**Background**

Firms that build welding cells need an arc-welding robot for long steel frames and vehicle parts. They fit it into their own cells. The product is a six-axis welding robot arm with 2,010 mm reach and 12 kg payload, on a 4 m floor rail. We expect to sell 200 a year, as a middle-priced product.

**Goals**

- Carry 12 kg, centred up to 150 mm ahead of the tool flange and 100 mm off its axis.
- Lift the wrist centre to 2.8 m above the floor.
- Travel at least 2.3 m along the rail, at 450 mm/s or more.
- Turn the waist 300°, the forearm 340° and the torch 400°.
- Reach 180°/s on the three main axes and 240°/s on the wrist axes, in short moves between seams.
- Keep the wire tip within 0.5 mm of a tracked seam.
- Have wire, welding current and torch cleaning at hand anywhere on the rail.
- Let the torch enter narrow corners without its 24 mm cable catching.

**Constraints**

- Tool flange to ISO 9409-1-80-6-M8.
- Wire comes in 250 kg drums, 500 mm across and 620 mm high. The welding source is 320 mm wide, 625 mm long and weighs 60 kg.
- Without the arm, the station is at most 1.2 m wide. Nothing but the arm may pass the ends of the rail by more than 1 m.
- The arm weighs at most 350 kg, so that a workshop hoist can place it.
- 380 V three-phase; 6 kW for the axes, without welding.
- Arm protected to IP65 against dust, spatter and water jets.
- The maker is a machine builder with machining and welding shops. Costly tooling doesn't pay at this volume, and its mills reach only half the rail's length in one set-up.

## Design

**What the payload asks of each axis**

I start with the arm stretched level. From the shoulder axis, the payload sits at 745 + 1,030 + 250 mm, about 2.03 m. My estimates for the links, still to be weighed, are 4 kg at 1.8 m for the wrist, 17 kg at 1.45 m for the forearm, 40 kg at 0.8 m for elbow and wire feeder, and 64 kg at 0.35 m for the upper arm. With the payload that makes 111 kg m, or about 1,085 N m on J2. The same sum about J3 gives about 330 N m. With the wrist bent, the payload puts 12 × 9.81 × 0.27 = 32 N m on J4 and J5, and 12 N m on J6.

The reach is 235 mm from waist to shoulder, 745 mm of upper arm, and the diagonal of 215 and 1,007 mm: 2,010 mm to the wrist centre.

**Where the arm and its supplies stand**

If the arm stood on the carriage deck, the wrist would reach only 2.75 m. A welded pedestal lifts its foot to 850 mm, and the wrist centre to 850 + 490 + 745 + 1,030 = 3,115 mm.

Drum and source could stay on the floor, but then wire and current would have to follow the travel. I put them on the carriage, with the torch cleaner. Side by side, pedestal (470), drum in its hoops (514) and source (320) need 1.3 m, which is too wide. In line they fit, and I pay with overhang at both ends of the travel, 790 mm at most.

Nearly 1.2 t then moves. A 40 mm ball screw of 20 mm lead would have to turn at 1,350 rpm, and on supports 3 m apart it whips at about 600. A module 2 rack has no such limit. The 3 kW motor, a 20:1 gearbox and an 84.9 mm pinion give 14.3 × 20 × 0.9 / 0.0424 = 6,070 N. I rate the axis at 3,000 N and 500 mm/s, with 9,000 N at peak.

Guides and rack lie against shoulders on bars welded to the bed. The shoulders are milled after welding, one half of the bed at a time, with both guide seats and the rack's seat in one set-up.

**The three heavy axes**

J1 and J2 each have a 3 kW motor and a 120:1 cycloidal reducer rated at 1,225 N m. The motor gives 14.3 × 120 × 0.83 = 1,420 N m, so the reducer sets the limit. A hollow reducer at the waist would give the cables a straight way up, but it needs its motor to one side and makes a second kind of reducer. I set the motor upright on the waist axis instead. The harness loops round the reducer's post in a channel 78 mm wide and rolls as the waist turns. J3 has a smaller reducer of the same kind; its 1.2 kW motor gives 400 N m.

Base, turret and upper arm are ductile iron. From the elbow on I use A356 aluminium. J3 has about 70 N m to spare, or 10 kg at the forearm's centre, and iron is 2.7 times as heavy as aluminium. At J2's peak of 3,000 N m, the upper arm's 187 × 83 mm box with 7 mm walls sees about 20 MPa, so stiffness and casting govern the wall.

**A cable through the wrist**

Outside the wrist, the torch cable would need about 515 mm of slack to follow 440° round the 110 mm nose, just where the corners are narrow. So it goes through J6, in a steel liner of 36 mm bore with a 32 mm acetal mouth. That rules out a motor on the J6 axis. Both wrist motors lie across the arch of the forearm:

- J5 has a belt of 22:18 and a flat 80:1 strain wave gear.
- J6 has a belt of 48:18, bevel gears of 21:14 and a hollow ring gear of 68:12, 22.7:1 in all. That gives 26 N m.

The torch's nozzle ends 109 mm off the J6 axis. Play of 0.12 mm in the last mesh, at 34 mm radius, would move it 0.38 mm. I split the ring gear: six springs of about 30 N at 27 mm radius turn the thin half against the pinion's other flank with 4.8 N m. The bevel mesh keeps 0.04 mm of play, which is 0.05 mm at the tip.

J4 is a hollow 50:1 strain wave gear behind a 1.5:1 belt. A tube of 50.8 mm bore through it carries the scanner's lead. The wrist motors' leads cross J4 as two flat cables wound round the hub like a clock spring. They give 480° where the axis turns 380°.

**How it is made**

At 200 a year, sand casting pays for patterns but not for dies. Outer walls have 1° of draft or more, and each cycloidal reducer's seat is milled with its motor's in one set-up. Bed, deck and pedestal are sawn or laser-cut S235, welded and then faced where something must sit true. The guides' covers, the oil pump's bracket and the wire feeder's tray are bent sheet. Hubs, flanges and pulleys are turned. The spur gears are hobbed and case-hardened; a gear maker supplies the lapped bevel pair. Motors, reducers, bearings, guides, rack and welding equipment are bought.

**Cables, assembly and service**

Supply and signals come from a separate control cabinet and reach the carriage through a drag chain. Three of the four sockets on the base feed the arm; the other is spare. The harness climbs the outer face of the upper arm to a junction box on the elbow, with the welding hoses beside it. The torch cable passes J4 and J5 in a free arc, and the scanner's lead passes J6 in a free loop.

The bed is built first, then the carriage. The turret, with both its reducers, is bolted to the base on the bench and set on the pedestal. Upper arm, elbow and finished forearm follow. The wrist gears are shimmed on the bench; the bevel wheel slides on its shaft, so it comes off by hand for another shim. Grease enters the J2 and J3 reducers beside their motors and leaves at the centre of the carrier. J1's goes the other way, from a nipple on the pedestal. Pin seats across each arm joint set its zero. Two cells in the junction box's cover back up the encoders of J3 to J6.

**Against the brief**

- Reach 2,010 mm: met. Wrist height 2.8 m: met, 3.11 m.
- Payload 12 kg: met by calculation, 1,085 of 1,225 N m on J2 and 330 of 400 on J3. Both margins rest on estimated masses. The wrist has more in hand: 32 of 52 N m on J4 and J5, and 12 of 26 on J6.
- Rail: met, 2,560 mm between the travel switches, and 500 mm/s in moves that need no more than 6 kW.
- Angles: met, 330°, 380° and 440°.
- Speeds: met in short moves that need no more than 6 kW, 203°/s or more on the main axes and 276°/s or more at the wrist. At full stretch and full load, J2's 3 kW sustains only about 130°/s, and J3's 1.2 kW about 170°/s.
- Power: 380 V three-phase is met, the motors' supply and the welding source both run on it. The 6 kW needs a limit in the controller, which isn't in the model yet. J2, J3 and the rail can ask for 3.8 + 1.2 + 1.5 = 6.5 kW before losses, which is 3.8 / 0.83 + 1.2 / 0.83 + 1.5 / 0.9 = 7.7 kW at the motors' shafts. The controller therefore has to hold what the seven drivers draw to 6 kW in all, and slow every axis of a move alike. With all three at full load, that brings J2 down to about 203 × 6 / 7.7 = 158°/s, J3 to 214 × 6 / 7.7 = 167°/s and the rail to 500 × 6 / 7.7 = 390 mm/s, short of the 180°/s and 450 mm/s asked for, and the motors' own losses take a little more. That miss stays open: the brief has to allow such moves either to be slower or to draw more than 6 kW.
- Tip within 0.5 mm: to be tested. Above 4.8 N m on J6 the springs give way and the play returns. The full payload puts 12 N m there, and play alone then takes 0.38 + 0.05 = 0.43 mm. For that load the ring gear needs stronger springs, and the play and bending of J1 to J5 have to be added up before release.
- Supplies along the rail: met, they ride with the arm. Cable clear of corners: to be tested. It runs inside the wrist, but in an open arc beside the forearm, with only 40 mm of length to spare at J4's end. If it catches or pulls taut, its length and path must change.
- Tool flange: met, six M8 on an 80 mm circle, with a 50 mm pilot and an 8 mm dowel.
- Width: met, about 1.0 m. Overhang: met, 790 mm.
- Arm mass: to be weighed, 313 kg by estimate. An M12 lifting eye would carry 340 kg, only 27 kg more than that and less than the 350 kg allowed. The turret therefore takes an M16, which carries 700 kg in a straight pull, on a faced boss 40 mm wide.
- IP65: to be tested.
- Price: not costed.

Two more points are unsettled. Only J1 to J3 and the rail have hard stops. The arm's are meant to hold the motors' peak torque, while stopping it from full speed relies on the controller and the brakes. J4 to J6 rely on those two alone. An arm that overruns can strike someone, so before release the controller needs safety-rated, two-channel limits on position and speed for all six axes, which may call for other encoders and drivers. That need is missed so far. It has to be worked out which encoders and drivers give both channels, whether they suit the motors and the flat cables across J4, and where each limit lies. The model doesn't have these limits yet. The stopping distances at full speed and load have to be measured on the first arm, before any is delivered. And J5 may pass 100° upward only with the scanner turned aside, which a zone in the controller has to enforce.

design.py (build123d, millimetres) builds the pieces and their assembly, and ends with product, the parts list, where each made piece names the folder of its shop programs. Its other words: bodies: what moves as one, the first standing still; joins: how the copies of a body hold; joints: a tree, each at 0 in the pose drawn; stops: copies that meet at the end of a range; couples: gears, screws, belts and cables; springs: their two ends; cables: drawn only; order: each copy with the way it comes from, and how far; show: about six seconds of the product at work; stands: false if it is held, hung or bolted down; mounted: what a wall, door or bench holds; window: a spring in windows of both bodies; yearly: how many are made in a year; spec: the ratings, loads, sizes and flows of such a product; drives: what moves each axis; tools: tool points with their payload; tolerances: datums, sizes and fits that matter, by piece. Part 1 of 8:

FILE: design.py
"""Six-axis hollow-wrist welding robot, 2010 mm reach and 12 kg payload, on a 4 m floor rail."""

import math
from functools import cache
from typing import NamedTuple

from build123d import *


# ---------------------------------------------------------------- kinds of size

class Side(NamedTuple):
    """A face square to an axis: the way it looks, its level, and the frame if it is tilted. Points on it are (x, y), (x, z) or (y, z)."""
    way: str
    level: float
    tilt: Location = Location()

    def at(self, u=0, v=0, up=0):
        axis, sign = self.way[1], int(self.way[0] + "1")
        w = self.level + sign * up
        origin = {"X": (w, u, v), "Y": (u, w, v), "Z": (u, v, w)}[axis]
        return self.tilt * Plane(origin, (0, 1, 0) if axis == "X" else (1, 0, 0), [sign * (k == axis) for k in "XYZ"]).location


class Cut(NamedTuple):
    """A machined feature: it starts at `above` over its side and ends at `depth` under it."""
    kind: str
    name: str
    side: Side
    size: object
    depth: float
    at: tuple
    above: float = 0
    cored: float = 0
    lead: float = 0
    pilot: float = 0
    angles: tuple = ()


class Servo(NamedTuple):
    """A housed AC servo motor, with its flange face on z = 0 and its shaft along +z."""
    square: float
    length: float
    cap: tuple
    spigot: tuple
    circle: float
    screw: int
    flange: float
    shaft: tuple
    key: tuple


class Cycloid(NamedTuple):
    """A cycloidal reducer, with its case flange seated on z = 0 and its carrier toward +z."""
    flange: tuple
    spigot: tuple
    nose: float
    carrier: tuple
    case_screws: tuple
    carrier_screws: tuple
    motor: Servo
    motor_at: float
    wall: float


class Buffer(NamedTuple):
    """A polyurethane stop with a steel core, which a cap screw clamps to its seat."""
    d: float
    high: float
    core: float
    screw: int
    length: float


class Pulley(NamedTuple):
    """An HTD 5M pulley, with its flange on z = 0. A hub (diameter, level) reaches to the shoulder that an end screw draws it against; a recess takes that screw."""
    teeth: int
    width: float
    bore: float
    key: tuple = ()
    hub: tuple = ()
    recess: tuple = ()

    @property
    def outside(self):
        return round(self.teeth * BELT_PITCH / math.pi - 2 * BELT_CORD, 1)


CENTRE = ((0, 0),)
STOCK = 3
DRAFT, CROWN = 1, 1.5  # of cast walls, and of the faces that cross a mould's parting
TAPER, RISE = (math.tan(math.radians(angle)) for angle in (DRAFT, CROWN))
LEAD, O_RING_LEAD = 0.5, 0.75
PITCH = {3: 0.5, 4: 0.7, 5: 0.8, 6: 1, 8: 1.25, 10: 1.5, 12: 1.75, 16: 2, 18: 1, 20: 1.5, 25: 1.5}
TAP_DRILL = {3: 2.5, 4: 3.3, 5: 4.2, 6: 5, 8: 6.8, 10: 8.5, 12: 10.2, 16: 14, 18: 17, 20: 18.5, 25: 23.5}
CLEAR = {3: 3.4, 4: 4.5, 5: 5.5, 6: 6.6, 8: 9, 10: 11, 12: 13.5, 16: 17.5}
HEAD = {3: 5.5, 4: 7, 5: 8.5, 6: 10, 8: 13, 10: 16, 12: 18, 16: 24}
SPOT = {3: 6.5, 4: 8, 5: 9.5, 6: 11, 8: 15, 10: 18, 12: 20, 16: 30}
SUNK, SUNK_UNDER = 2.24, 0.2
PLAY, PILOT_PLAY, KEY_PLAY, KEY_END_PLAY = 0.04, 0.15, 0.12, 0.2
PRESS, TIGHT, BEARING_FIT, SEAT_FIT, SMALL_FIT = 0.03, 0.08, 0.012, 0.02, 0.01
J4_SHAFT_FIT, J4_SEAT_FIT = 0.03, 0.04  # steel rings in aluminium, from 5 to 50 C
LAYSHAFT_FIT = 0.015  # the seats of its bearings
GASKET, SQUEEZED = 1, 0.8
EDGE_STRIP, EDGE_STRIP_GRIP = (2, 6), 0.2  # on the cut edges that cables cross: its wall, and how far it reaches over the sheet


def polar(r, angle, centre=(0, 0)):
    return centre[0] + r * math.cos(math.radians(angle)), centre[1] + r * math.sin(math.radians(angle))


def circle_of(count, d, start=0, centre=(0, 0)):
    return tuple(polar(d / 2, start + 360 * k / count, centre) for k in range(count))


def corners(du, dv, centre=(0, 0)):
    return tuple((centre[0] + a * du / 2, centre[1] + b * dv / 2) for a, b in ((1, 1), (-1, 1), (-1, -1), (1, -1)))


def spaced(count, pitch, middle=0):
    return tuple(middle + pitch * (k - (count - 1) / 2) for k in range(count))


def about(centre, du, dv):
    return centre[0] - du / 2, centre[0] + du / 2, centre[1] - dv / 2, centre[1] + dv / 2


def faced(name, side, d, at=CENTRE, cored=0, above=STOCK + 1):
    return Cut("round", name, side, d, 0, at, above, cored)


def flat(name, side, box, depth=0, above=STOCK + 1):
    return Cut("flat", name, side, box, depth, CENTRE, above)


def recess(name, side, d, depth, at=CENTRE, cored=0):
    return Cut("round", name, side, d, depth, at, 0, cored)


def seat(name, side, d, depth, at=CENTRE, cored=0):
    return Cut("round", name, side, d, depth, at, 0, cored, LEAD)


def bored(name, side, d, depth, at):
    """A bore that another set-up has roughed, finished in line with this one's."""
    return Cut("bore", name, side, d, depth, at)


def spigot(name, side, d, height, outside):
    return Cut("spigot", name, side, outside, 0, CENTRE, height + STOCK, d)


def back_faced(name, side, d, through, at=CENTRE):
    """A face that looks away from the tool, reached through a bore."""
    return Cut("back", name, side, d, 6, at, 0, through)


def back_lead_in(name, side, d, at):
    """A cone of 30 degrees where a bore comes out of a face that looks away from the tool."""
    return Cut("cone", name, side, d, 0, at, O_RING_LEAD * math.sqrt(3), lead=O_RING_LEAD)


def slotted(name, side, size, depth, at, angles):
    """Small pockets of length, width and corner radius, each turned by its angle."""
    return Cut("slot", name, side, size, depth, at, angles=angles)


def drilled(name, side, d, depth, at, sunk=0):
    return Cut("drill", name, side, d, depth, at, lead=sunk)


def countersink(m):
    return (SUNK * m - CLEAR[m]) / 2 + SUNK_UNDER


def spotted(name, side, d, at, above):
    return Cut("spot", name, side, d, 0, at, above)


def reamed(name, side, d, depth, at, deeper=2):
    """Drilled deeper than it is reamed."""
    return Cut("ream", name, side, d, depth, at, pilot=depth + deeper)


def tapped(name, side, m, depth, at, through=False):
    return Cut("tap", name, side, m, depth + 2 * PITCH[m] * through, at, pilot=depth + 3 * PITCH[m])


def pin_seat(side, at):
    """One of the two holes across a joint that take the pins of the mastering gauge when the axis is at zero"""
    return reamed("mastering pin seat", side, 4, 8, (at,), 0.1)._replace(above=1.5)


# ---------------------------------------------------------------- axes and pose

FOOT_HEIGHT = 850
SHOULDER_OUT, SHOULDER_UP = 235, 490
UPPER_ARM = 745
ELBOW_UP = 215
FOREARM = 1007
FLANGE = 100
WAIST_HEADING, SHOULDER_ANGLE, ELBOW_ANGLE, WRIST_ANGLE = -83, 3, 12, 39
SCANNER_CLOCK = -35

ON_BASE = Pos(0, 0, FOOT_HEIGHT)
ON_TURRET = ON_BASE * Rot(0, 0, WAIST_HEADING)
ON_UPPER_ARM = ON_TURRET * Pos(SHOULDER_OUT, 0, SHOULDER_UP) * Rot(0, SHOULDER_ANGLE, 0)
ON_ELBOW = ON_UPPER_ARM * Pos(0, 0, UPPER_ARM) * Rot(0, ELBOW_ANGLE, 0)
ON_FOREARM = ON_ELBOW * Pos(0, 0, ELBOW_UP)
ON_WRIST = ON_FOREARM * Pos(FOREARM, 0, 0) * Rot(0, WRIST_ANGLE, 0)
ON_SCANNER = ON_WRIST * Rot(SCANNER_CLOCK, 0, 0)

# ---------------------------------------------------------------- motors, reducers, belts

LARGE_MOTOR = Servo(130, 240, (92, 28), (110, 5), 145, 8, 14, (22, 55), (6, 2.5))
ELBOW_MOTOR = Servo(80, 150, (74, 26), (70, 5), 90, 6, 9, (19, 35), (6, 2.5))
ROLL_MOTOR = Servo(60, 122, (58, 25), (50, 3), 70, 5, 7, (14, 30), (5, 2))
WRIST_MOTOR = Servo(60, 92, (46, 23), (50, 3), 70, 5, 7, (14, 19), (5, 2))  # ordered with a short shaft
LARGE_CYCLOID = Cycloid((220, 18), (186, 15), 58, (160, 65), (12, 203, 10), (9, 120, 12), LARGE_MOTOR, -38, 18)  # size 125
ELBOW_CYCLOID = Cycloid((159, 15), (133, 10), 44, (112, 50), (12, 146, 6), (9, 84, 10), ELBOW_MOTOR, -27, 14)  # size 42
CYCLOID_RATIO = 120
CARRIER_PILOT, GREASE_THREAD = 4, 8
CASE_SEAL_AT, SPIGOT_SEAL_AT = -5, 2.5
BELT_PITCH, BELT_CORD, BELT_BACK, BELT_GROOVE = 5, 0.57, 1.7, (3.3, 2.1)  # HTD 5M
PULLEY_FLANGE = (2.5, 1.6)  # the two flanges of a drive lie on opposite sides, 1.3 farther apart than the belt is wide
ROLL_BELT_WIDE, WRIST_BELT_WIDE = 15, 9
ROLL_MOTOR_PULLEY, ROLL_PULLEY = Pulley(36, 19, 14, ROLL_MOTOR.key, (24, -9.5)), Pulley(54, 19, 59)
WRIST_MOTOR_PULLEY, BEND_PULLEY = Pulley(18, 12, 14, WRIST_MOTOR.key), Pulley(22, 12, 14, WRIST_MOTOR.key)
TWIST_PULLEY = Pulley(48, 12, 12, (4, 1.5), (17, 14.3), (17, 3.3))
ROLL_WASHER, TWIST_WASHER, WHEEL_WASHER = (20, 5.3, 1.5), (15, 5.3, 1.2), (12, 4.3, 1)  # under the end screws
# The stops hold the motors' peak torque. From full speed it is the controller and the brakes that stop an axis; its safety-rated limits are still to be worked out
LARGE_BUFFER, ELBOW_BUFFER = Buffer(36, 28, 12, 16, 35), Buffer(24, 24, 12, 10, 30)

# ---------------------------------------------------------------- base

FOOT, FOOT_UNDER, FOOT_THICK, FOOT_PAD = 430, 2, 20, 96
FOOT_BOLTS = corners(360, 360)
HARD_WASHER, HARD_WASHER_SEAT = (30, 17, 4), 33  # under each head and nut of the arm's and the pedestal's bolts
FOOT_DOWELS, FOOT_DOWEL = ((185, -145), (-185, 145)), (12, 30)
FIXTURE_HOLES = corners(190, 404)
BASE_D, BASE_TOP, BASE_WALL, BASE_FLOOR = 390, 260, 17, 16  # the wall is as thick as the top rim and grows toward the foot, so that it feeds the rim as it freezes
WAIST_SEAL, WAIST_SEAL_AT, BASE_MOUTH = (366, 6.5), BASE_TOP - 6, BASE_D - 2 * BASE_WALL  # a V-ring on a step of the base: seat and height of its section
BASE_POST = (200, 176)  # carries the J1 reducer
WAIST_FACE = 262
WAIST_CARRIER = WAIST_FACE - LARGE_CYCLOID.carrier[1]
BASE_DECK = WAIST_CARRIER - 25
SNOUT = Pos(335, 0, 113) * Rot(0, -11, 0)
SNOUT_SIZE, SNOUT_LENGTH, SNOUT_WALL, SNOUT_RIM = (224, 128), 200, 9, 16
SNOUT_FACE = Side("+X", 0, SNOUT)
PLATE_SCREWS = corners(200, 112) + ((0, 56), (0, -56))
PLATE_THICK = 6.35
SOCKETS = corners(104, 60)
SOCKET_BODY, SOCKET_HOLE, SOCKET_SCREWS, SOCKET_HOOD = (93, 43), (60, 35), (83, 32), 69  # heavy-duty connector, size 10B
SOCKET_LEVER = (2.5, 12, 30)  # one bow round each housing, which swings away from the other row: its thickness, and from and to what height
TIE_BAR_SCREWS, TIES_AT, PLATE_EARTH = ((-48, 2.5), (48, 2.5)), (-6.5, -85), ((0, -41),)
EARTH_LUG = (10, 5.3, 1, 14)  # ring, hole, thickness, length to the wire
BASE_STOP, BASE_STOP_UNDER = (185, 226, -31, 31), 205
BASE_EARTH, BASE_EARTH_SEAT, WEEP_HOLE = ((-195, -125),), FOOT_THICK + 3, ((-160, 0),)
MARK_LUG_ANGLE, MARK_LUG_FACE = 116, 204

# ---------------------------------------------------------------- turret

DISC_D, DISC_RIM, DISC_TOP, DISC_TOP_D = 388, 286, 308, 316
SHOULDER = (SHOULDER_OUT, SHOULDER_UP)
SHOULDER_FACE = -70
SHOULDER_CUP = ((116, SHOULDER_FACE - STOCK), (126, -42), (132, 0), (126, 42), (114, 70), (106, 82))
SHOULDER_CUP_BORE = 194
CUP_TAIL = ((152, 474), 128)
#          x, right, left, bottom, top, top corner, bottom corner
HOOD = ((-146, -93, 93, 288, 311, 12, 3), (-100, -92, 92, 288, 352, 16, 3), (-27, -91, 91, 288, 438, 18, 3), (40, -90, 90, 288, 508, 20, 3),
        (100, -84, 86, 288, 558, 34, 3), (160, -72, 79, 305, 596, 50, 20), (225, -58, 66, 390, 610, 52, 40))
#          z, back, front, right, left, corner, corner
FLARE = ((296, -150, 168, -132, 132, 120, 120), (312, -128, 160, -112, 112, 96, 96), (332, -90, 166, -94, 94, 78, 70), (356, -40, 192, -78, 80, 70, 60), (385, 20, 240, -62, 66, 58, 50))
MOTOR_WELL, WELL_TOP = (-170, 76, -73, 73), 570
NECK_HOLLOW, NECK_HOLLOW_SIDES = ((50, 320, 8), (136, 320, 14), (168, 378, 14), (140, 430, 8), (50, 430, 8)), (-38, 58)
DISC_HOLLOW = ((120, 250), (120, 290, 8), (148, 290, 12), (180, 270, 6), (180, 250))  # its slope leaves a web as thick as the rim that it feeds
HARNESS_HOLE = ((-140, 0), 50)
WELL_FLOOR = DISC_TOP - 5
TURRET_EARTH = ((-105, 52),)  # on the floor of the well, bare of paint
#          x, y, diameter
HARNESS_LEADS = ((-7, 13, 9), (-16, 3, 6), (5, 14, 9), (16, 5, 6), (0, -9, 18))
GROMMET, GROMMET_SCREWS = (56, 80, 5), ((0, -33), (0, 33))
WAIST_BUFFER, WAIST_LUG = ((216, 0),), (20, DISC_RIM + 1)  # half width and top
SHOULDER_STOP_R, SHOULDER_PEG_ANGLE, SHOULDER_BUFFER_FACE = 134, 68, -104
SHOULDER_BUFFERS, SHOULDER_POST_D = tuple(polar(SHOULDER_STOP_R, a, SHOULDER) for a in (-92.5, 163.5)), 40
RING_STALK, RING_FACE = (-2, 38, 298, 328), -250
RING_SCREWS = ((8, 313), (28, 313))
RING_CENTRE, RING_SIZE = (18, 258), (76, 50)
BRACKET_LUG, BRACKET_FACE = (-246, -172, 276, 326), -22
BRACKET_SCREWS = ((-212, 301), (-234, 301))
BRACKET_END, BRACKET_STRIP_SPAN = -312, (-308, -256)
STRAP = 6.35
LIFTING_BOSS, LIFTING_BOSS_D, LIFTING_BOSS_TOP = ((SHOULDER_OUT, 0),), 40, SHOULDER_UP + 146  # for an M16 eye, with a collar of 35 and a shank of 27

# ---------------------------------------------------------------- upper arm

SHOULDER_CARRIER = SHOULDER_FACE - LARGE_CYCLOID.carrier[1]
ELBOW_FACE = -55
ELBOW_CARRIER = ELBOW_FACE - ELBOW_CYCLOID.carrier[1]
#          z, outer face, inner face, back, front, outer bevel, inner bevel
UPPER_ARM_ROWS = ((0, -234, -137, -112, 112, 22, 6), (60, -236, -139, -123, 104, 23, 9), (125, -238, -143, -133, 88, 24, 14), (220, -239, -149, -139, 68, 24, 17), (365, -233, -150, -135, 52, 22, 17),
                  (510, -225, -142, -123, 45, 21, 16), (605, -216, -131, -109, 54, 20, 14), (680, -204, -116, -95, 72, 19, 10), (UPPER_ARM, -192, -109, -82, 82, 18, 6))
ARM_WALL, ARM_HOLLOW, ARM_PARTING = 7, (180, 600), -170
ARM_RIDGE = ((70, -92), (200, -98), (330, -76), (450, -40), (560, 0), (650, 34))
SHOULDER_POCKET, SHOULDER_POCKET_FLOOR = (((0, 0), 78), ((-38, 122), 33)), -164
ELBOW_POCKET, ELBOW_POCKET_FLOOR = (((0, UPPER_ARM), 56), ((-32, UPPER_ARM - 96), 30)), -129
POCKET_BOSSES = (((-36, 114), -214), ((-30, UPPER_ARM - 88), -178))
ARM_EARTH, ARM_EARTH_SEAT = ((-20, 82),), SHOULDER_POCKET_FLOOR - 3
CORE_HOLES, CORE_HOLE_D = (((-38, -194), 135, 195), ((-32, -172), 585, 636)), 36
ELBOW_STOP_R, SHOULDER_PEG_D, ELBOW_PEG_D = 102, 30, 27
CLAMP_SEATS, CLAMP_BOSS = ((218, -248), (582, -227.5)), 17
CLAMP_AT, CLAMP_SPAN, CLAMP_SIZE = -36, 78, (55, 24, 18)
# Harness, wire conduit and sensor lead lie in a rubber insert: place and diameter. The welding package runs beside them in clips
HARNESS, CONDUIT, SENSOR_LEAD, CLAMP_LINE, INSERT_UNDER = (13, 18), (-16, 10), (-3.5, 7), 11, 10.5
PACKAGE, SCANNER_LEAD, CLIP_TONGUE = 36, 5, 1.6

# ---------------------------------------------------------------- elbow

ELBOW_CUP = ((83, ELBOW_FACE - STOCK), (85.2, -25), (86, 0), (84.8, 25), (81, 47))
ELBOW_CUP_BORE = 146
#          x, right, left, bottom, top, top corner, bottom corner
NECK = ((5, -44, 40, -80, 60, 14, 14), (75, -44, 40, -62, 76, 14, 16), (140, -44, 40, -28, 138, 14, 18), (200, -44, 40, 20, 175, 14, 20), (255, -43, 39, 80, 185, 14, 22), (300, -40, 36, 142, 190, 14, 22))
NECK_ROOM = ((92, -42, 10), (140, -17, 60), (200, 33, 60), (268, 113, 6), (268, 132, 3), (258, 132, 3), (258, 165, 6), (228, 165, 6), (220, 134, 6), (148, 130, 12), (92, 52, 10))
ROLL_AXIS = (0, ELBOW_UP)
BARREL_BACK, BARREL_FRONT = 112, 317
BARREL = ((83, BARREL_BACK - STOCK), (88, 215), (83, BARREL_FRONT + STOCK))
ROLL_MOTOR_AT = (137, ELBOW_UP)
ROLL_MOTOR_FACE, ROLL_MOTOR_WALL, ROLL_MOTOR_SLIDE = 153, 146, 4  # the motor and its nut plate slide in four slots of the wall, to fit and tension the belt
ROLL_MOTOR_SLOT = (CLEAR[ROLL_MOTOR.screw] + ROLL_MOTOR_SLIDE, CLEAR[ROLL_MOTOR.screw], CLEAR[ROLL_MOTOR.screw] / 2)
NUT_PLATE = (60, 4.76)
BELT_CASE_END, BELT_CASE_HIGH, BELT_CASE_FLOOR, BELT_CASE_WALL = 190, 100, 142, 11
BELT_COVER_THICK = 4.76
BELT_COVER_SCREWS = (*(polar(77.5, a, ROLL_AXIS) for a in (65, 125, 180, 235, 295)), *((y, ELBOW_UP + z) for y in (100, 165) for z in (-44.5, 44.5)))
ROLL_FLANGE, ROLL_BODY, ROLL_OUTPUT, ROLL_INPUT = (139, 150, 162), (116, 212), (100, 218), (55, 78, 139)  # strain wave gear, size 32
ROLL_CASE_SCREWS = circle_of(12, 128, 15)
ROLL_PULLEY_SCREWS = circle_of(4, 69, 45)
ROLL_RATIO = 50
# The J5 and J6 leads cross J4 as two flat cables, wound on each other like a clock spring, in a chamber that a rib parts from the J3 and J4 leads. Each is 1550 long:
# 4.75 turns when tight on the hub (112 across, so that it goes in through the neck of 115), 3.4 when it lies on the lining, which gives 480 degrees for J4's 380
COIL_ROOM, COIL_RIB, COIL_AT = (152, 216, 294), (118, 259, 264), 279
FLAT_CABLE, COIL_LINING, COIL_START, COIL_TURNS = (24, 0.8), (25, 1), 200, 4
ROLL_BEARING = (100, 125, 13)  # 61820
ROLL_BEARING_AT = 301
BOX_AT, BOX_SIZE, BOX_CORNER, BOX_RIM, BOX_FLOOR, BOX_WALL = (208, ELBOW_UP), 142, 36, -150, -92, 11
BOX_SCREWS = corners(109, 109, BOX_AT)
BOX_COVER_HIGH = 18
BOX_WINDOW = (224, 267, ELBOW_UP - 44, ELBOW_UP + 2)
# The window's grommet holds the J3 and J4 leads (x and diameter) in one row, and the flat cables in a slit
WINDOW_LEADS, WINDOW_ROW, WINDOW_SLIT, WINDOW_GROMMET = ((233, 7), (241, 5), (248, 6), (255, 5)), ELBOW_UP - 34, (246, ELBOW_UP - 10), (-90, -82)
BOX_EARTH = ((176, ELBOW_UP - 42),)
BOX_GLAND, GLAND_SEAT = ((200, -122),), Side("-Z", ELBOW_UP - BOX_SIZE / 2 + 1)
BOARD_SIZE, BOARD_HOLES, BOARD_SEAT, BOARD_THICK = (60, 80), (51, 71), 7, 1.6  # in the cover
BOARD_HOLE, BOARD_PLUG = 3.2, (24, 23)
CELL_ROWS, HOLDER_PEGS, HOLDER_PEG_D = (-19, 0), ((23.25, -6), (-23.25, 6)), 2.64  # two AA cell holders
# Power and signals have blocks of their own, 20 apart: place, size and span of the screws
POWER_BLOCK, SIGNAL_BLOCK, TERMINAL_SEAT = ((208, ELBOW_UP + 25), (108, 24, 22), 100), ((187, ELBOW_UP - 15), (66, 16, 14), 58), -96
PLUG_BOX_AT, PLUG_BOX_SIZE, PLUG_BOX_FACE = (128, 58), (72, 52, 18), 42
PLUG_BOX_SCREWS, PLUG_BOX_WAY = corners(60, 40, PLUG_BOX_AT), (44, 30)
FEEDER_PAD, FEEDER_PAD_TOP = (185, 265, -38, 38), ELBOW_UP + 100
FEEDER_PAD_SCREWS = corners(56, 52, (225, 0))
ELBOW_BUFFER_FACE = -60
ELBOW_BUFFERS = tuple(polar(ELBOW_STOP_R, a) for a in (2, 108))

# ---------------------------------------------------------------- forearm

HUB_FLANGE, HUB_PILOT, HUB_BORE = (150, 319, 331), 66, 54
HUB_SCREWS = circle_of(6, 80, 30)
HUB_D, HUB_WAYS, HUB_WAY, HUB_WINDOW = 96, (240, 180), (38, 13, 280), (18, 262, 292)  # one way for each lead: angles; radius, bore and floor; its window's width and ends
GUIDE_TUBE = (50.8, 102, 238)
CONE = ((83, HUB_FLANGE[1] - STOCK), (79, 345), (64, 400), (56.5, 450), (53, 520), (51, 597))
CONE_ROOM, CONE_BORE, CONE_FLANGE, CONE_END, CONE_SPIGOT = (96, 90), 56, 574, 590, (62, 4)
CONE_SCREW_CIRCLE, CONE_SEAT, CONE_POCKET_FLOOR = 134, 344, 56.4
CONE_SCREWS = circle_of(6, CONE_SCREW_CIRCLE, 30)
FORK_SCREWS_LOW = tuple(polar(38, a) for a in (-22.5, -67.5, -112.5, -157.5))
FORK_SCREWS_HIGH = tuple((y, -z) for y, z in FORK_SCREWS_LOW)
FORK_FLANGE = 604
FORK_SIDE, FORK_GAP, WRIST_HUB_D = 68, 58, 134
#          x, half width, bottom, top, top corner, bottom corner
FORK = ((587, 55, -55, 55, 51, 51), (610, 58, -59, 59, 53, 54), (638, 64, -68, 70, 48, 59), (676, 71, -73, 92, 14, 66), (712, 71, -73, 99.5, 6, 66), (770, 71, -73, 98.5, 5, 64),
        (820, 71, -73, 96, 5, 45), (865, 71, -73, 91, 5, 20), (900, 71, -73, 83.5, 5, 8), (950, 71, -73, 70.5, 5, 6), (1000, 71, -73, 57.5, 5, 6))
FORK_ROOM = ((FORK_FLANGE + STOCK, 48, -48, 48, 43, 43), (640, 54, -60, 44, 42, 52), (680, 56, -66, 27, 24, 54), (720, 56, -66, 15, 12, 54), (930, 56, -66, 15, 12, 54))
FORK_ARCH = ((624, -100.5, 5), (768, 12, 60), (875, 2, 260), (965, -42, 5), (1020, -42, 5), (1020, -100.5, 5))
FORK_SLOT = ((864, -34, 24), (925, -FORK_GAP, 40), (1100, -FORK_GAP), (1100, FORK_GAP), (925, FORK_GAP, 40), (864, 34, 24))
MOTOR_ROOM, MOTOR_ROOM_HALF = ((672, 42, 6), (692, 84, 12), (722, 91, 30), (855, 86.5, 5), (855, 21, 5), (712, 21, 12)), 54
BEND_MOTOR_AT, TWIST_MOTOR_AT = (752, 54), (819, 54)
MOTOR_PLATE, MOTOR_PLATE_SCREWS, MOTOR_WINDOW = (100, 60, 4.76), (82, 40), 64
MOTOR_PLATE_SEAT = FORK_SIDE - MOTOR_PLATE[2]
PLUG_WAY, PLUG_WAY_SIZE, PLUG_WAY_WALL, WRIST_LEAD = 42, (40, 20), (15, 21), 10
WRIST_AXIS = (FOREARM, 0)
COVER_OUTLINE = ((668, 0, 16), (666, 34, 40), (686, 100, 26), (850, 96.5, 450), (1000, 57), (1000, -50), (975, -47), (875, 2, 260), (768, 9, 300))
COVER_TOP, COVER_ROOF, COVER_WALL, COVER_EDGE = 89, 4, 11, 3
COVER_SCREW_SEAT = COVER_TOP - 3.5
COVER_SCREWS = ((674, 30), (688, 80), (786, 92.5), (880, 81.5), (690, 8), (780, 13.5), (880, 1.5), (950, 64.5), *(polar(61.5, a, WRIST_AXIS) for a in (50, -30, -110)))
CAP = (112, 2, 100, 3.5)
PULLEY_PLANE, MOTOR_PULLEY_PLANE = 72, 70.5
BEND_FLANGE, BEND_BODY, BEND_OUTPUT = (108, -70, -66), (88, -44), (76, -38)  # flat strain wave gear, size 25
BEND_CASE_SCREWS = circle_of(8, 98, 22.5)
BEND_OUTPUT_SCREWS = circle_of(8, 64)[1:]
BEND_RATIO = 80
BEND_BEARING, BEND_BEARING_AT = (60, 78, 10), 58  # 61812

# ---------------------------------------------------------------- wrist

CHEEK_D, RIGHT_CHEEK, LEFT_CHEEK = 124, (-55, -27), (24, 56)
LEFT_HUB_D, LEFT_BAR, LEFT_DOME = 50, 17, (24, 14, 18)  # the dome holds the bevel pinion's nose bearing: diameter of its top, and the levels of top and foot
NOSE_D, NOSE_BACK, NOSE_FACE, WRIST_BORE, WRIST_CORE = 110, 30, 58, 42, 38
GEAR_ROOM = (80, 39)
LINER_SEAL, LINER_GAP, LINER_RING, LINER_RING_AT = (40, 47, 4), 0.5, (43, 2), 76
LINER_BUSH = (39, 32, 3, 16)  # its flange, its bore, and their lengths
RING_GROOVE = {1.5: 2.15, 2: 2.65}  # its width for each cord of an O-ring
MODULE, RING_TEETH, PINION_TEETH, PINION_SHIFT, BACKLASH = 1, 68, 12, 0.4, 0.06
LAYSHAFT_AT, LAYSHAFT_CLOCK = ((MODULE * (RING_TEETH + PINION_TEETH) / 2, 0),), 180 / PINION_TEETH
# The ring gear is split. Six springs turn its thin half against the other flank of the pinion with 4.8 N m, over twice what torch and scanner weigh on J6, so the mesh has no play
RING_GEAR, RING_SPLIT, SCISSOR_FLOAT = (40, 56), 52, 0.1
SPRING_CIRCLE, SPRING_POCKET, SPRING_POCKET_DEEP, SPRING_LEAD = 54, (12, 6, 1.2), 2.1, 1  # the thin half's pockets lag by the lead, in degrees
SCISSOR_SPRING = {"wire": 0.7, "outer": 4, "active_coils": 8, "free_length": 15, "fitted_length": 11.5}
GEAR_SLEEVE, GEAR_SLEEVE_BORE, GEAR_SLEEVE_HOLE = 6, 4.1, 6.4
# The pinion runs between a pair of 6900 and an HK0808. Its teeth carry 765 N at J6's rated torque, and lean 0.6 mrad by load and by the seats' places: 1330 MPa on the flanks
# where case-hardened steel bears 1470 for good, and 1860 at the peak where it bears 2350
LAYSHAFT_BEARING, LAYSHAFT_BEARING_AT, NEEDLE_BEARING = (10, 22, 6), 19, (8, 12, 8)
LAYSHAFT_PAIR = (LAYSHAFT_BEARING_AT, LAYSHAFT_BEARING_AT + LAYSHAFT_BEARING[2])  # side by side
LAYSHAFT_START, LAYSHAFT_KEY, LAYSHAFT_KEY_SPAN = 9, (3, 1.2), (9.8, 18)
# The needle bearing sits in a plate between the nose and J6's bearing: its bore, its back and front, and the dowel that clocks it
NOSE_PLATE, NOSE_DOWEL, NOSE_DOWEL_AT, GEAR_SPACER_D = (63, 56.5, 68), (4, 12), ((-50, 0),), 61.5
# The bevel pinion runs between two bearings. Its teeth carry 350 N at J6's rated torque: 950 MPa on the flanks, and 1350 MPa at the peak
BEVEL_MODULE, BEVEL_TEETH, BEVEL_SHIFT, BEVEL_FACE, BEVEL_BACKLASH = 1.5, (21, 14), 0.2, 6, 0.04
BEVEL_ROOM, BEVEL_FLOOR, BEVEL_HUB = 40, 22.5, 16
BEVEL_BEARING, BEVEL_BEARING_AT, NOSE_BEARING = (12, 28, 8), 61.7, (8, 16, 5)  # 6001 and 688
NOSE_PLAY = 0.01  # g6: the 6001 locates the pinion, and its nose slides into the 688 by hand, as into a pilot bearing
# A lip seal on the pinion's ground collar and an O-ring on the trunnion's spigot keep the grease out of the belt case
BEVEL_SEAL, BEVEL_SEAL_AT, TRUNNION_RING, TRUNNION_RING_AT = (BEVEL_HUB, BEVEL_BEARING[1], 4), 57.5, (37.5, 1.5), 54
SHIM, WHEEL_SHIM, PINION_SHIM = 0.5, (13, 10.1), (16, 12.1)  # chosen at assembly to set each bevel gear's mounting distance
TWIST_KEY_SPAN = (69.8, 80)
TRUNNION_SCREWS, TRUNNION_LUG = tuple(polar(24.5, a) for a in (67.5, 112.5, 247.5, 292.5)), (12, 38)  # between the lines of the J5 output screws
SPACER_SPAN = (LAYSHAFT_PAIR[1] + LAYSHAFT_BEARING[2], GEAR_ROOM[1] - 2)
SPACER_SCREW = ((sum(SPACER_SPAN) / 2, LAYSHAFT_AT[0][0]),)
WRIST_PORTS = ((NOSE_D / 2, GEAR_ROOM[0] / 2, (49, 0)), (LEFT_HUB_D / 2, BEVEL_ROOM / 2, (0, 30)))  # grease goes in above and out below each gear room
WRIST_CLIP_AT, WRIST_CLIP_SEAT = (0, -41), 64
ROLLER_BEARING, ROLLER_AT = (46, 73, NOSE_D, 86), NOSE_PLATE[2] - 2  # crossed roller bearing: bore, race, outside, front; and its back
ROLLER_SCREWS, RING_GEAR_SCREWS, FLANGE_SCREWS = circle_of(8, 100, 22.5), circle_of(6, 54), circle_of(6, 62, 90)[1:]
FLANGE_D, FLANGE_PILOT, FLANGE_HOLES, FLANGE_DOWEL = 100, 50, circle_of(6, 80), (polar(40, 90),)  # ISO 9409-1-80-6-M8

# ---------------------------------------------------------------- torch, scanner, feeder

TOOL_DOWEL = (8, 16)
ADAPTER_D, ADAPTER_FACE, ADAPTER_BORE = 122, 112, 36
MOUNT_SCREWS = tuple(polar(36, a) for a in (30, 150, 210, 330))
MOUNT_END, HOLDER_END, NUT_END = 196, 260, 308
NECK_D, NECK_BEND, NECK_ANGLE, NECK_RADIUS, NECK_TAIL, NOZZLE = 24, 692, 46, 60, 66, 86
ON_NOZZLE = Pos(NECK_BEND, 0, 0) * Rot(0, 90 - NECK_ANGLE, 0) * Pos(0, 0, NECK_TAIL)
SCANNER, SCANNER_BACK, SCANNER_FRONT = (176, 300, -75, 75), 123, 168
INSULATOR, BUSH_FLANGE = 3, 1.6
BRACKET_WIDE, BRACKET_FOOT = 56, 12
SCANNER_FOOT_SCREWS = ((-16, 52), (16, 52))
SCANNER_SCREWS = corners(20, 36, (196, 0))
FEEDER, FEEDER_BOTTOM, FEEDER_TOP = (-78, 140, -77, 81), 346, 513
FEEDER_WIRE, FEEDER_INLET = (-40, 422), (-24, 422)
FEEDER_FEET = corners(170, 104, (31, 2))
FEEDER_PLATE, FEEDER_PLATE_THICK = (122, 286, -48, 48), 9.53
TRAY, TRAY_HALF, TRAY_DEEP, TRAY_THICK = (-85, 165), 76, 22, 3.04
TRAY_SCREWS = corners(22, 64, (145, 0))
TRAY_FLOOR = FEEDER_PAD_TOP + FEEDER_PLATE_THICK

# ---------------------------------------------------------------- rail and carriage

RAIL_LENGTH = 4000
# The bed's middle. At the near buffer the drag chain needs 95 to the deck's edge, 533 round its bend and 2060 back to its anchor: 2688 of its 2957. At the far one it needs 1150
BED_AT = 640
FOOT_PLATE, FOOT_PLATE_THICK, FEET_AT = (310, 250), 12.7, spaced(5, 920)
BEAM, BEAM_OUT = (101.6, 406.4, 6.35), 310
BEAM_TOP = FOOT_PLATE_THICK + BEAM[1]
TIE, TIE_BOTTOM = (101.6, 101.6, 6.35), 40
TIE_TOP = TIE_BOTTOM + TIE[1]
SPINE, SPINE_AT, SPINE_LENGTH = (76.2, 203.2, 6.35), 102, 3800
SPINE_CAP = 3.04
SPINE_TOP = TIE_TOP + SPINE[1]
# Rack and guides lie on bars that are welded to the bed. Each half of the bed is then milled upright in one set-up: both guide seats, the rack's seat and their shoulders
RACK_STRIP, RACK_STRIP_LENGTH, RACK_STRIPS_AT, RACK_SEAT = (38.1, 19.05), 1480, spaced(2, 1500), SPINE_TOP + 16
RACK, RACK_HIGH, RAIL_RATIO = (-1500, 1500, 81, 111), 24, 20  # from its pitch line to its back
RACK_MODULE, RACK_PINION_TEETH, RACK_HELIX, RACK_PLAY = 2, 40, 19.53, 0.05
RACK_PINION_D = RACK_MODULE * RACK_PINION_TEETH / math.cos(math.radians(RACK_HELIX))
RACK_LINE, RACK_SCREW_SEAT, RACK_DOWEL = 99, 15, (8, 28)
RACK_STRIP_SCREWS, RACK_STRIP_DOWELS = (tuple((x, RACK_LINE) for x in row) for row in (spaced(12, 125), spaced(2, 1250)))
RACK_SCREWS, RACK_DOWELS = (tuple((middle + x, y) for middle in RACK_STRIPS_AT for x, y in row) for row in (RACK_STRIP_SCREWS, RACK_STRIP_DOWELS))
STRIP, STRIP_LENGTH, GUIDE_HEIGHT, GUIDE_LENGTH = (22.225, 50.8), RAIL_LENGTH / 2 - 4, 345, 3990
GUIDE_SEAT = BEAM_OUT + 19
GUIDE, BLOCK, BLOCK_SCREWS = (34, 29), (110, 70, 55), (50, 50)  # profile rail, size 35
GUIDE_SCREWS = spaced(50, 80)
BLOCK_FACE = GUIDE_SEAT + BLOCK[2]
BLOCKS_AT = (-160, 70, 320, 1020)
END_PLATE_HALF, END_PLATE_THICK = 427, 19.05
END_BUFFER, END_BUFFER_AT = (40, 70), 405
FLOOR_ANCHORS, LEVELLERS = ((-110, 75), (110, 75)), ((-55, 60), (55, 60))
RAIL_COVER, RAIL_COVER_SCREWS, THIN = (204, 380, 24), spaced(3, 900), 1.9
DECK_TOP, DECK_THICK = 490, 19.05
DECK_UNDER = DECK_TOP - DECK_THICK
DECK_OUTLINE = ((-310, -420, 10), (440, -420, 10), (440, -505, 10), (1930, -505, 10), (1930, 448, 10), (440, 448, 8), (440, 420, 8), (-310, 420, 10))
HANGER_WIDE, HANGER_WEB, HANGER_TOP, HANGER_SCREWS_AT = 100, 36, (345, 26), 370
HANGER_SEAT = DECK_UNDER + 1  # milled into the deck after welding
SKIRT, SKIRT_AT, SKIRT_THICK = ((480, 0), (1900, 0), (1900, -15), (1500, -105, 300), (480, -105, 20)), (-470, 440), 9.53
RAIL_DRIVE_AT = (430, RACK[2] - RACK_PLAY - RACK_PINION_D / 2)
GEARBOX_FLANGE, GEARBOX_D, GEARBOX_HIGH = 170, 110, 60
GEARBOX_SCREWS, GEARBOX_WASHER = corners(146, 146), (20, 10.5, 2)
GEARBOX_SLIDE, JACK_BLOCK, JACK_LENGTH, JACK_GAP, JACK_HIGH = 4, (19.05, 19.05), 40, 8, 7  # a screw pushes the gearbox along its slots to set the mesh
JACK_AT = (RAIL_DRIVE_AT[0], RAIL_DRIVE_AT[1] - GEARBOX_FLANGE / 2 - JACK_GAP - JACK_BLOCK[0] / 2)
JACK_BLOCK_SCREWS = tuple((x, 0) for x in spaced(2, 26))
SWITCH, SWITCHES_AT = (18, RACK_SEAT + RACK_HIGH + 5), tuple((x, RACK_LINE - 2) for x in spaced(2, 440, RAIL_DRIVE_AT[0]))  # each loses the rack 10 before the buffer
# The pinion slides by hand on to a spline DIN 5480 - 32 x 1.25 x 24: diameter, module and teeth. The drive's peak of 382 N m puts 60 MPa on its flanks
SPLINE, SPLINE_SHIFT, SPLINE_PLAY = (32, 1.25, 24), 0.25, 0.02
PINION_PLATE = (44, 7.94)  # an M8 screw draws it and the pinion against the shaft's shoulder, and takes the teeth's 3.2 kN of thrust
GUARD_HALF, GUARD_BOTTOM, GUARD_GAP = 62, RACK_SEAT - 11, 5  # the gap is to the tips of the rack's teeth
COLUMN = (177.8, 355.6, 9.53)
PEDESTAL_TOP, PEDESTAL_FOOT, FACED = (460, 470), (340, 470), 1  # both plates, and the deck under the foot, are faced after welding and stay bare of paint
PEDESTAL_SEAT = DECK_TOP - FACED
COLUMN_SPAN = (PEDESTAL_SEAT - FACED + DECK_THICK, FOOT_HEIGHT + FACED - DECK_THICK)
# Through bolts with nuts of class 12, at 120 kN each: 260 MPa under the washers. The dowels are reamed through foot and deck once J1 stands true to the rail
PEDESTAL_BOLTS, PEDESTAL_DOWELS = corners(280, 410), ((140, -160), (-140, 160))
GUSSET, GUSSET_THICK, GUSSETS_AT = (70, 90, 28), 12.7, (-85, 85)
DECK_EARTH, BED_EARTH, OIL_HOLE = ((-240, -260),), ((-130, 90),), ((RAIL_DRIVE_AT[0] + 45, -70),)  # bare of paint under the lugs
DECK_CLIP = ((640, 428),)
CHAIN, CHAIN_AT, CHAIN_PITCH = (148, 62), -76, 80
TROUGH, TROUGH_JOINT, TROUGH_SCREWS = (1, 1520, 82, 40), (FEET_AT[1] + FEET_AT[2]) / 2, spaced(2, 80, CHAIN_AT)
CHAIN_TAB, CHAIN_END = 3, -195
CHAIN_FLOOR = TIE_TOP + THIN
CHAIN_RUN = CHAIN_FLOOR + 7 + CHAIN[1] / 2
CHAIN_PATH = ((-215, DECK_TOP + CHAIN[1] / 2), (-330, DECK_TOP + CHAIN[1] / 2, 120), (-1040, 872, 180), (-1005, CHAIN_RUN, 200), (BED_AT + 30, CHAIN_RUN))
CLEANER_AT, CLEANER_SEAT, POST = (-795, 292), 920, (76.2, 76.2, 4.76)
CLEANER_ARM = (-850, -205, 240, 375)
CLEANER_ARM_SCREWS = corners(56, 80, (-258, 308))
CLEANER_SCREWS = corners(104, 116, CLEANER_AT)
DRUM_AT, DRUM_D, DRUM_HIGH, DRUM_CONE = (865, -129), 500, 622, (196, 100)
HOOP, HOOP_BOTTOM, HOOP_LEGS = (38, 4.76), 686, (-90, 0, 90, 180)
HOOP_TABS, HOOP_TAB, HOOP_SCREW_R = (90, 210, 330), 36, DRUM_D / 2 + 25  # the hoop is screwed on after the deck has been milled
SOURCE, SOURCE_BOTTOM, SOURCE_TOP = (1220, 1830, -490, -170), 515, 1262
SOURCE_HANDLES, SOURCE_SEAMS = (1305, 1770), (778, SOURCE_TOP - 42)
SOURCE_FEET = corners(500, 240, (1535, -330))
PUMP_GUARD, PUMP_GUARD_AT = (-463, -250, 288, 50), 486
PUMP, PUMP_TOP = (372, PUMP_GUARD_AT, -410, -320), 850
PUMP_SCREWS, PUMP_GUARD_SCREWS = ((-392, 740), (-338, 740)), ((518, -440), (518, -273))


# ---------------------------------------------------------------- sketches and features

ACROSS = {"X": Plane.YZ, "Y": Plane.XZ, "Z": Plane.XY}
CUT = Mode.SUBTRACT

def rounded_path(points, close=True):
    """Lines through (u, v) or (u, v, radius), with an arc at each corner that has a radius."""
    spots, edges, turns = [Vector(p[0], p[1]) for p in points], [], []
    for k, (p, b) in enumerate(zip(points, spots)):
        if len(p) < 3 or not p[2]:
            turns.append((b, None, b))
            continue
        back, ahead = (spots[k - 1] - b).normalized(), (spots[(k + 1) % len(spots)] - b).normalized()
        half = math.acos(back.dot(ahead)) / 2
        turns.append((b + back * (p[2] / math.tan(half)), b + (back + ahead).normalized() * (p[2] / math.sin(half) - p[2]), b + ahead * (p[2] / math.tan(half))))
    for k, (start, middle, end) in enumerate(turns):
        if middle is not None:
            edges.append(Edge.make_three_point_arc(start, middle, end))
        if close or k + 1 < len(turns):
            edges.append(Edge.make_line(end, turns[(k + 1) % len(turns)][0]))
    return Wire(edges)


def outline(points):
    face = Face(rounded_path(points))
    return face if face.normal_at().Z > 0 else -face


def rect(box, r=0):
    u0, u1, v0, v1 = box
    return outline(((u0, v0, r), (u1, v0, r), (u1, v1, r), (u0, v1, r)))


def oblong(long, wide, r):
    """A rectangle about the origin with round corners, or with round ends."""
    if 2 * r < wide:
        return rect(about((0, 0), long, wide), r)
    with BuildSketch() as sketch:
        SlotOverall(long, wide)
    return sketch.sketch


def discs(d, at=CENTRE):
    with BuildSketch() as sketch:
        with Locations(*at):
            Circle(d / 2)
    return sketch.sketch


def hexagon(flats):
    return outline(circle_of(6, flats / math.cos(math.radians(30))))


def teardrop(first, second):
    """Two circles (centre, radius) and their tangents."""
    (a, ra), (b, rb) = first, second
    way = math.degrees(math.atan2(b[1] - a[1], b[0] - a[0]))
    open_by = math.degrees(math.acos((ra - rb) / math.dist(a, b)))
    with BuildSketch() as sketch:
        with BuildLine():
            back = ThreePointArc(polar(ra, way + open_by, a), polar(ra, way + 180, a), polar(ra, way - open_by, a))
            tip = ThreePointArc(polar(rb, way - open_by, b), polar(rb, way, b), polar(rb, way + open_by, b))
            Line(back @ 1, tip @ 0)
            Line(tip @ 1, back @ 0)
        make_face()
    return sketch.sketch


def prism(sketch, axis, start, end, mode=Mode.ADD, draft=0, on=Location()):
    """Extrudes a sketch along an axis, from one level to another."""
    normal = Vector(*(k == axis for k in "XYZ"))
    plane = Plane(on * Pos(normal * start) * ACROSS[axis].location)
    way = plane.z_dir * ACROSS[axis].z_dir.dot(normal) * math.copysign(1, end - start)
    faces = [plane.location * face for face in sketch.faces()]
    if draft:
        inset = abs(end - start) * math.tan(math.radians(draft))
        rims = [face.outer_wire() for face in faces]
        return add([Solid.make_loft([rim, Pos(way * abs(end - start)) * rim.offset_2d(-inset)], ruled=True) for rim in rims], mode=mode)
    return extrude(faces, abs(end - start), dir=way, mode=mode)


def rod(d, axis, start, end, at=CENTRE, mode=Mode.ADD, on=Location(), draft=0):
    if draft:
        narrowed = d / 2 - abs(end - start) * math.tan(math.radians(draft))
        return [turned(((0, start), (d / 2, start), (narrowed, end), (0, end)), axis, point, mode, on) for point in at]
    return prism(discs(d, at), axis, start, end, mode, on=on)


def turned(profile, axis="Z", at=(0, 0), mode=Mode.ADD, on=Location()):
    """Revolves a profile of (radius, level) or (radius, level, corner radius) about an axis."""
    place = on * Side("+" + axis, 0).at(*at)
    section = profile if isinstance(profile, Face) else outline(profile)
    return revolve((place * Plane.XZ.location) * section, Axis(place.position, place.z_axis.direction), mode=mode)


def barrel(rows):
    """The section of a crowned body through (radius, level)."""
    (r0, a), (r1, b) = rows[0], rows[-1]
    return Face(Wire([Edge.make_spline([Vector(*row) for row in rows]), Edge.make_line((r1, b), (0, b)), Edge.make_line((0, b), (0, a)), Edge.make_line((0, a), (r0, a))]))


def stepped(start, outside, inside=(), lead=LEAD):
    """The profile of a turned piece from lists of (diameter, up to level), with a chamfer on each outer corner."""
    def chain(steps):
        levels = [start, *(level for _, level in steps)]
        return [(d / 2, level) for (d, _), a, b in zip(steps, levels, levels[1:]) for level in (a, b)]

    points = chain(outside) + chain(inside or ((0, outside[-1][1]),))[::-1]
    profile = []
    for k, point in enumerate(points):
        here = Vector(*point)
        back, ahead = Vector(*points[k - 1]) - here, Vector(*points[(k + 1) % len(points)]) - here
        size = min(lead, back.length / 3, ahead.length / 3)
        if point[0] and size > 0.15 and ahead.cross(back).Z > 0:
            profile += [(round(p.X, 3), round(p.Y, 3)) for p in (here + back.normalized() * size, here + ahead.normalized() * size)]
        else:
            profile.append(point)
    return tuple(profile)


def even(rows, count):
    """Rows at even steps, on curves that pass through the given ones and never overshoot them."""
    steps = [b[0] - a[0] for a, b in zip(rows, rows[1:])]
    rates = [[(v - u) / h for u, v in zip(a, b)] for a, b, h in zip(rows, rows[1:], steps)]
    slopes = [rates[0], *([2 * p * q / (p + q) if p * q > 0 else 0 for p, q in zip(a, b)] for a, b in zip(rates, rates[1:])), rates[-1]]
    out = []
    for i in range(count):
        s, k = i * sum(steps) / (count - 1), 0
        while k < len(steps) - 1 and s > steps[k]:
            s, k = s - steps[k], k + 1
        t, h = s / steps[k], steps[k]
        out.append([(1 + 2 * t) * (1 - t) ** 2 * a + t * (1 - t) ** 2 * h * p + t * t * (3 - 2 * t) * b + t * t * (t - 1) * h * q for a, b, p, q in zip(rows[k], rows[k + 1], slopes[k], slopes[k + 1])])
    return out


def rounded_box(u0, u1, v0, v1, high, low, parting=None):
    """The corners of a rectangle. The two sides that cross a mould's parting, at u = 0 or at v = 0, rise to it."""
    sides = [[(u0, v0, low)], [(u1, v0, low)], [(u1, v1, high)], [(u0, v1, high)]]
    if parting == "u":
        sides[0].append((0, v0 - RISE * max(-u0, u1), 80))
        sides[2].append((0, v1 + RISE * max(-u0, u1), 80))
    elif parting == "v":
        sides[1].append((u1 + RISE * max(-v0, v1), 0, 80))
        sides[3].append((u0 - RISE * max(-v0, v1), 0, 80))
    return [point for side in sides for point in side]


def flowing(rows, axis, count=12, parting=None):
    """A loft along an axis through rows of (level, u0, u1, v0, v1, corner radius at v1, corner radius at v0)."""
    return Solid.make_loft([Side("+" + axis, level).at() * rounded_path(rounded_box(*section, parting)) for level, *section in even(rows, count)])


def roofed(sketch, start, end):
    """An upright pad that lies in the parting y = 0, from where its top falls to both sides."""
    box = sketch.bounding_box()
    half = box.max.Y + 1
    with BuildPart() as pad:
        prism(sketch, "Z", start, end + 1)
        prism(outline(((-half, start - 1), (half, start - 1), (half, end - RISE * half), (0, end), (-half, end - RISE * half))), "X", box.min.X - 1, box.max.X + 1, Mode.INTERSECT)
    return pad.part


def blend(builder, radius):
    """Rounds the inside corners that the last feature made."""
    fillet(builder.edges(Select.NEW), radius)


def centred(rows):
    return tuple((level, -half, half, *rest) for level, half, *rest in rows)


def cutter(cut):
    """What one cut takes away, with its side on z = 0."""
    top, r = cut.above, cut.size / 2
    if cut.kind == "spigot":
        profile = ((cut.cored / 2, 0), (r, 0), (r, top), (cut.cored / 2, top))
    elif cut.kind == "cone":
        profile = ((0, 0), (r + cut.lead, 0), (r, top), (0, top))
    elif cut.kind in ("tap", "ream"):
        core = TAP_DRILL[cut.size] / 2 if cut.kind == "tap" else r - 0.1
        profile = ((0, top), (r, top), (r, -cut.depth), (core, -cut.depth), (core, -cut.pilot), (0, -cut.pilot - 0.6 * core))
    elif cut.lead:
        profile = ((0, top), (r + cut.lead, top), (r, -cut.lead), (r, -cut.depth), (0, -cut.depth))
    else:
        profile = ((0, top), (r, top), (r, -cut.depth), (0, -cut.depth))
    return Solid.revolve(Plane.XZ.location * outline(profile), 360, Axis.Z)


def machine(cuts):
    """Takes the machined features off the piece that is being built."""
    for cut in cuts:
        if cut.kind == "flat":
            sign = int(cut.side.way[0] + "1")
            prism(rect(cut.size, 8), cut.side.way[1], cut.side.level + sign * cut.above, cut.side.level - sign * cut.depth, CUT, on=cut.side.tilt)
        elif cut.kind == "slot":
            for point, angle in zip(cut.at, cut.angles):
                prism(oblong(*cut.size), "Z", 0, -cut.depth, CUT, on=cut.side.at(*point) * Rot(0, 0, angle))
        else:
            tool = cutter(cut)
            add([cut.side.at(*point) * tool for point in cut.at], mode=CUT)


def band(points, thick):
    """The section of a strip whose middle follows a rounded path."""
    path = rounded_path(points, close=False)
    sides = []
    for away in (thick / 2, -thick / 2):
        moved = [[edge @ t + (edge % t).cross(Vector(0, 0, 1)) * away for t in (0, 0.5, 1)] for edge in path.order_edges()]
        sides.append([Edge.make_line(a, c) if (b - a).cross(c - a).length < 1e-4 else Edge.make_three_point_arc(a, b, c) for a, b, c in moved])
    ends = [Edge.make_line(sides[0][k] @ t, sides[1][k] @ t) for k, t in ((0, 0), (-1, 1))]
    return Face(Wire([*sides[0], ends[1], *sides[1][::-1], ends[0]]))


def hollow_section(size):
    """A rectangular tube: width, height and wall."""
    with BuildSketch() as sketch:
        RectangleRounded(size[0], size[1], 2 * size[2])
        RectangleRounded(size[0] - 2 * size[2], size[1] - 2 * size[2], size[2], mode=CUT)
    return sketch.sketch


def gear_outline(teeth, shift):
    """Involute teeth of 20 degrees, with one tooth on +u."""
    pitch, pressure = MODULE * teeth / 2, math.radians(20)
    base, tip, root = pitch * math.cos(pressure), pitch + MODULE * (1 + shift), pitch - MODULE * (1.25 - shift)
    thick = (MODULE * (math.pi / 2 + 2 * shift * math.tan(pressure)) - BACKLASH) / (2 * pitch) + math.tan(pressure) - pressure
    start = max(base, root + 0.3 * MODULE)
    radii = [start + (tip - start) * k / 4 for k in range(5)]
    flank = [(r, math.degrees(thick - math.sqrt(r * r - base * base) / base + math.acos(base / r))) for r in radii]
    foot = flank[0][1] + math.degrees(0.2 * MODULE / root)
    edges = []
    for k in range(teeth):
        here, after = 360 * k / teeth, 360 * (k + 1) / teeth
        up, down = [Vector(*polar(r, here - a)) for r, a in flank], [Vector(*polar(r, here + a)) for r, a in flank[::-1]]
        edges += [Edge.make_line(polar(root, here - foot), up[0]), Edge.make_spline(up), Edge.make_line(up[-1], down[0]), Edge.make_spline(down),
                  Edge.make_line(down[-1], polar(root, here + foot)), Edge.make_line(polar(root, here + foot), polar(root, after - foot))]
    return Face(Wire(edges))


def shifted(points, centre):
    return tuple((u + centre[0], v + centre[1]) for u, v in points)


def ring_groove(ring, level, outside):
    """The section of the groove for an O-ring (bore, cord) in a shaft."""
    return ring[0] / 2, outside / 2 + 1, *spaced(2, RING_GROOVE[ring[1]], level)


def key_seat(d, key, span):
    """For a square key (width, height over the shaft) on the +x side of a shaft along z."""
    return slotted("key seat", Side("+X", d / 2 + 0.1), (span[1] - span[0], key[0], key[0] / 2), key[0] - key[1] + 0.1, ((0, sum(span) / 2),), (90,))


def motor_screws(motor, centre=(0, 0)):
    return circle_of(4, motor.circle, 45, centre)


def motor_corner(motor):
    return motor.circle + HEAD[motor.screw] + 2


def case_screws(gear, centre=(0, 0)):
    return circle_of(gear.case_screws[0], gear.case_screws[1], 15, centre)


def carrier_screws(gear, centre=(0, 0)):
    return circle_of(gear.carrier_screws[0], gear.carrier_screws[1], 0, centre)


def grease_port(gear, hand=1):
    """Beside the motor and clear of its plug. The other port is in the middle of the carrier, so that new grease passes through the reducer."""
    return (polar(motor_corner(gear.motor) / 2 - 3, 157 * hand),)
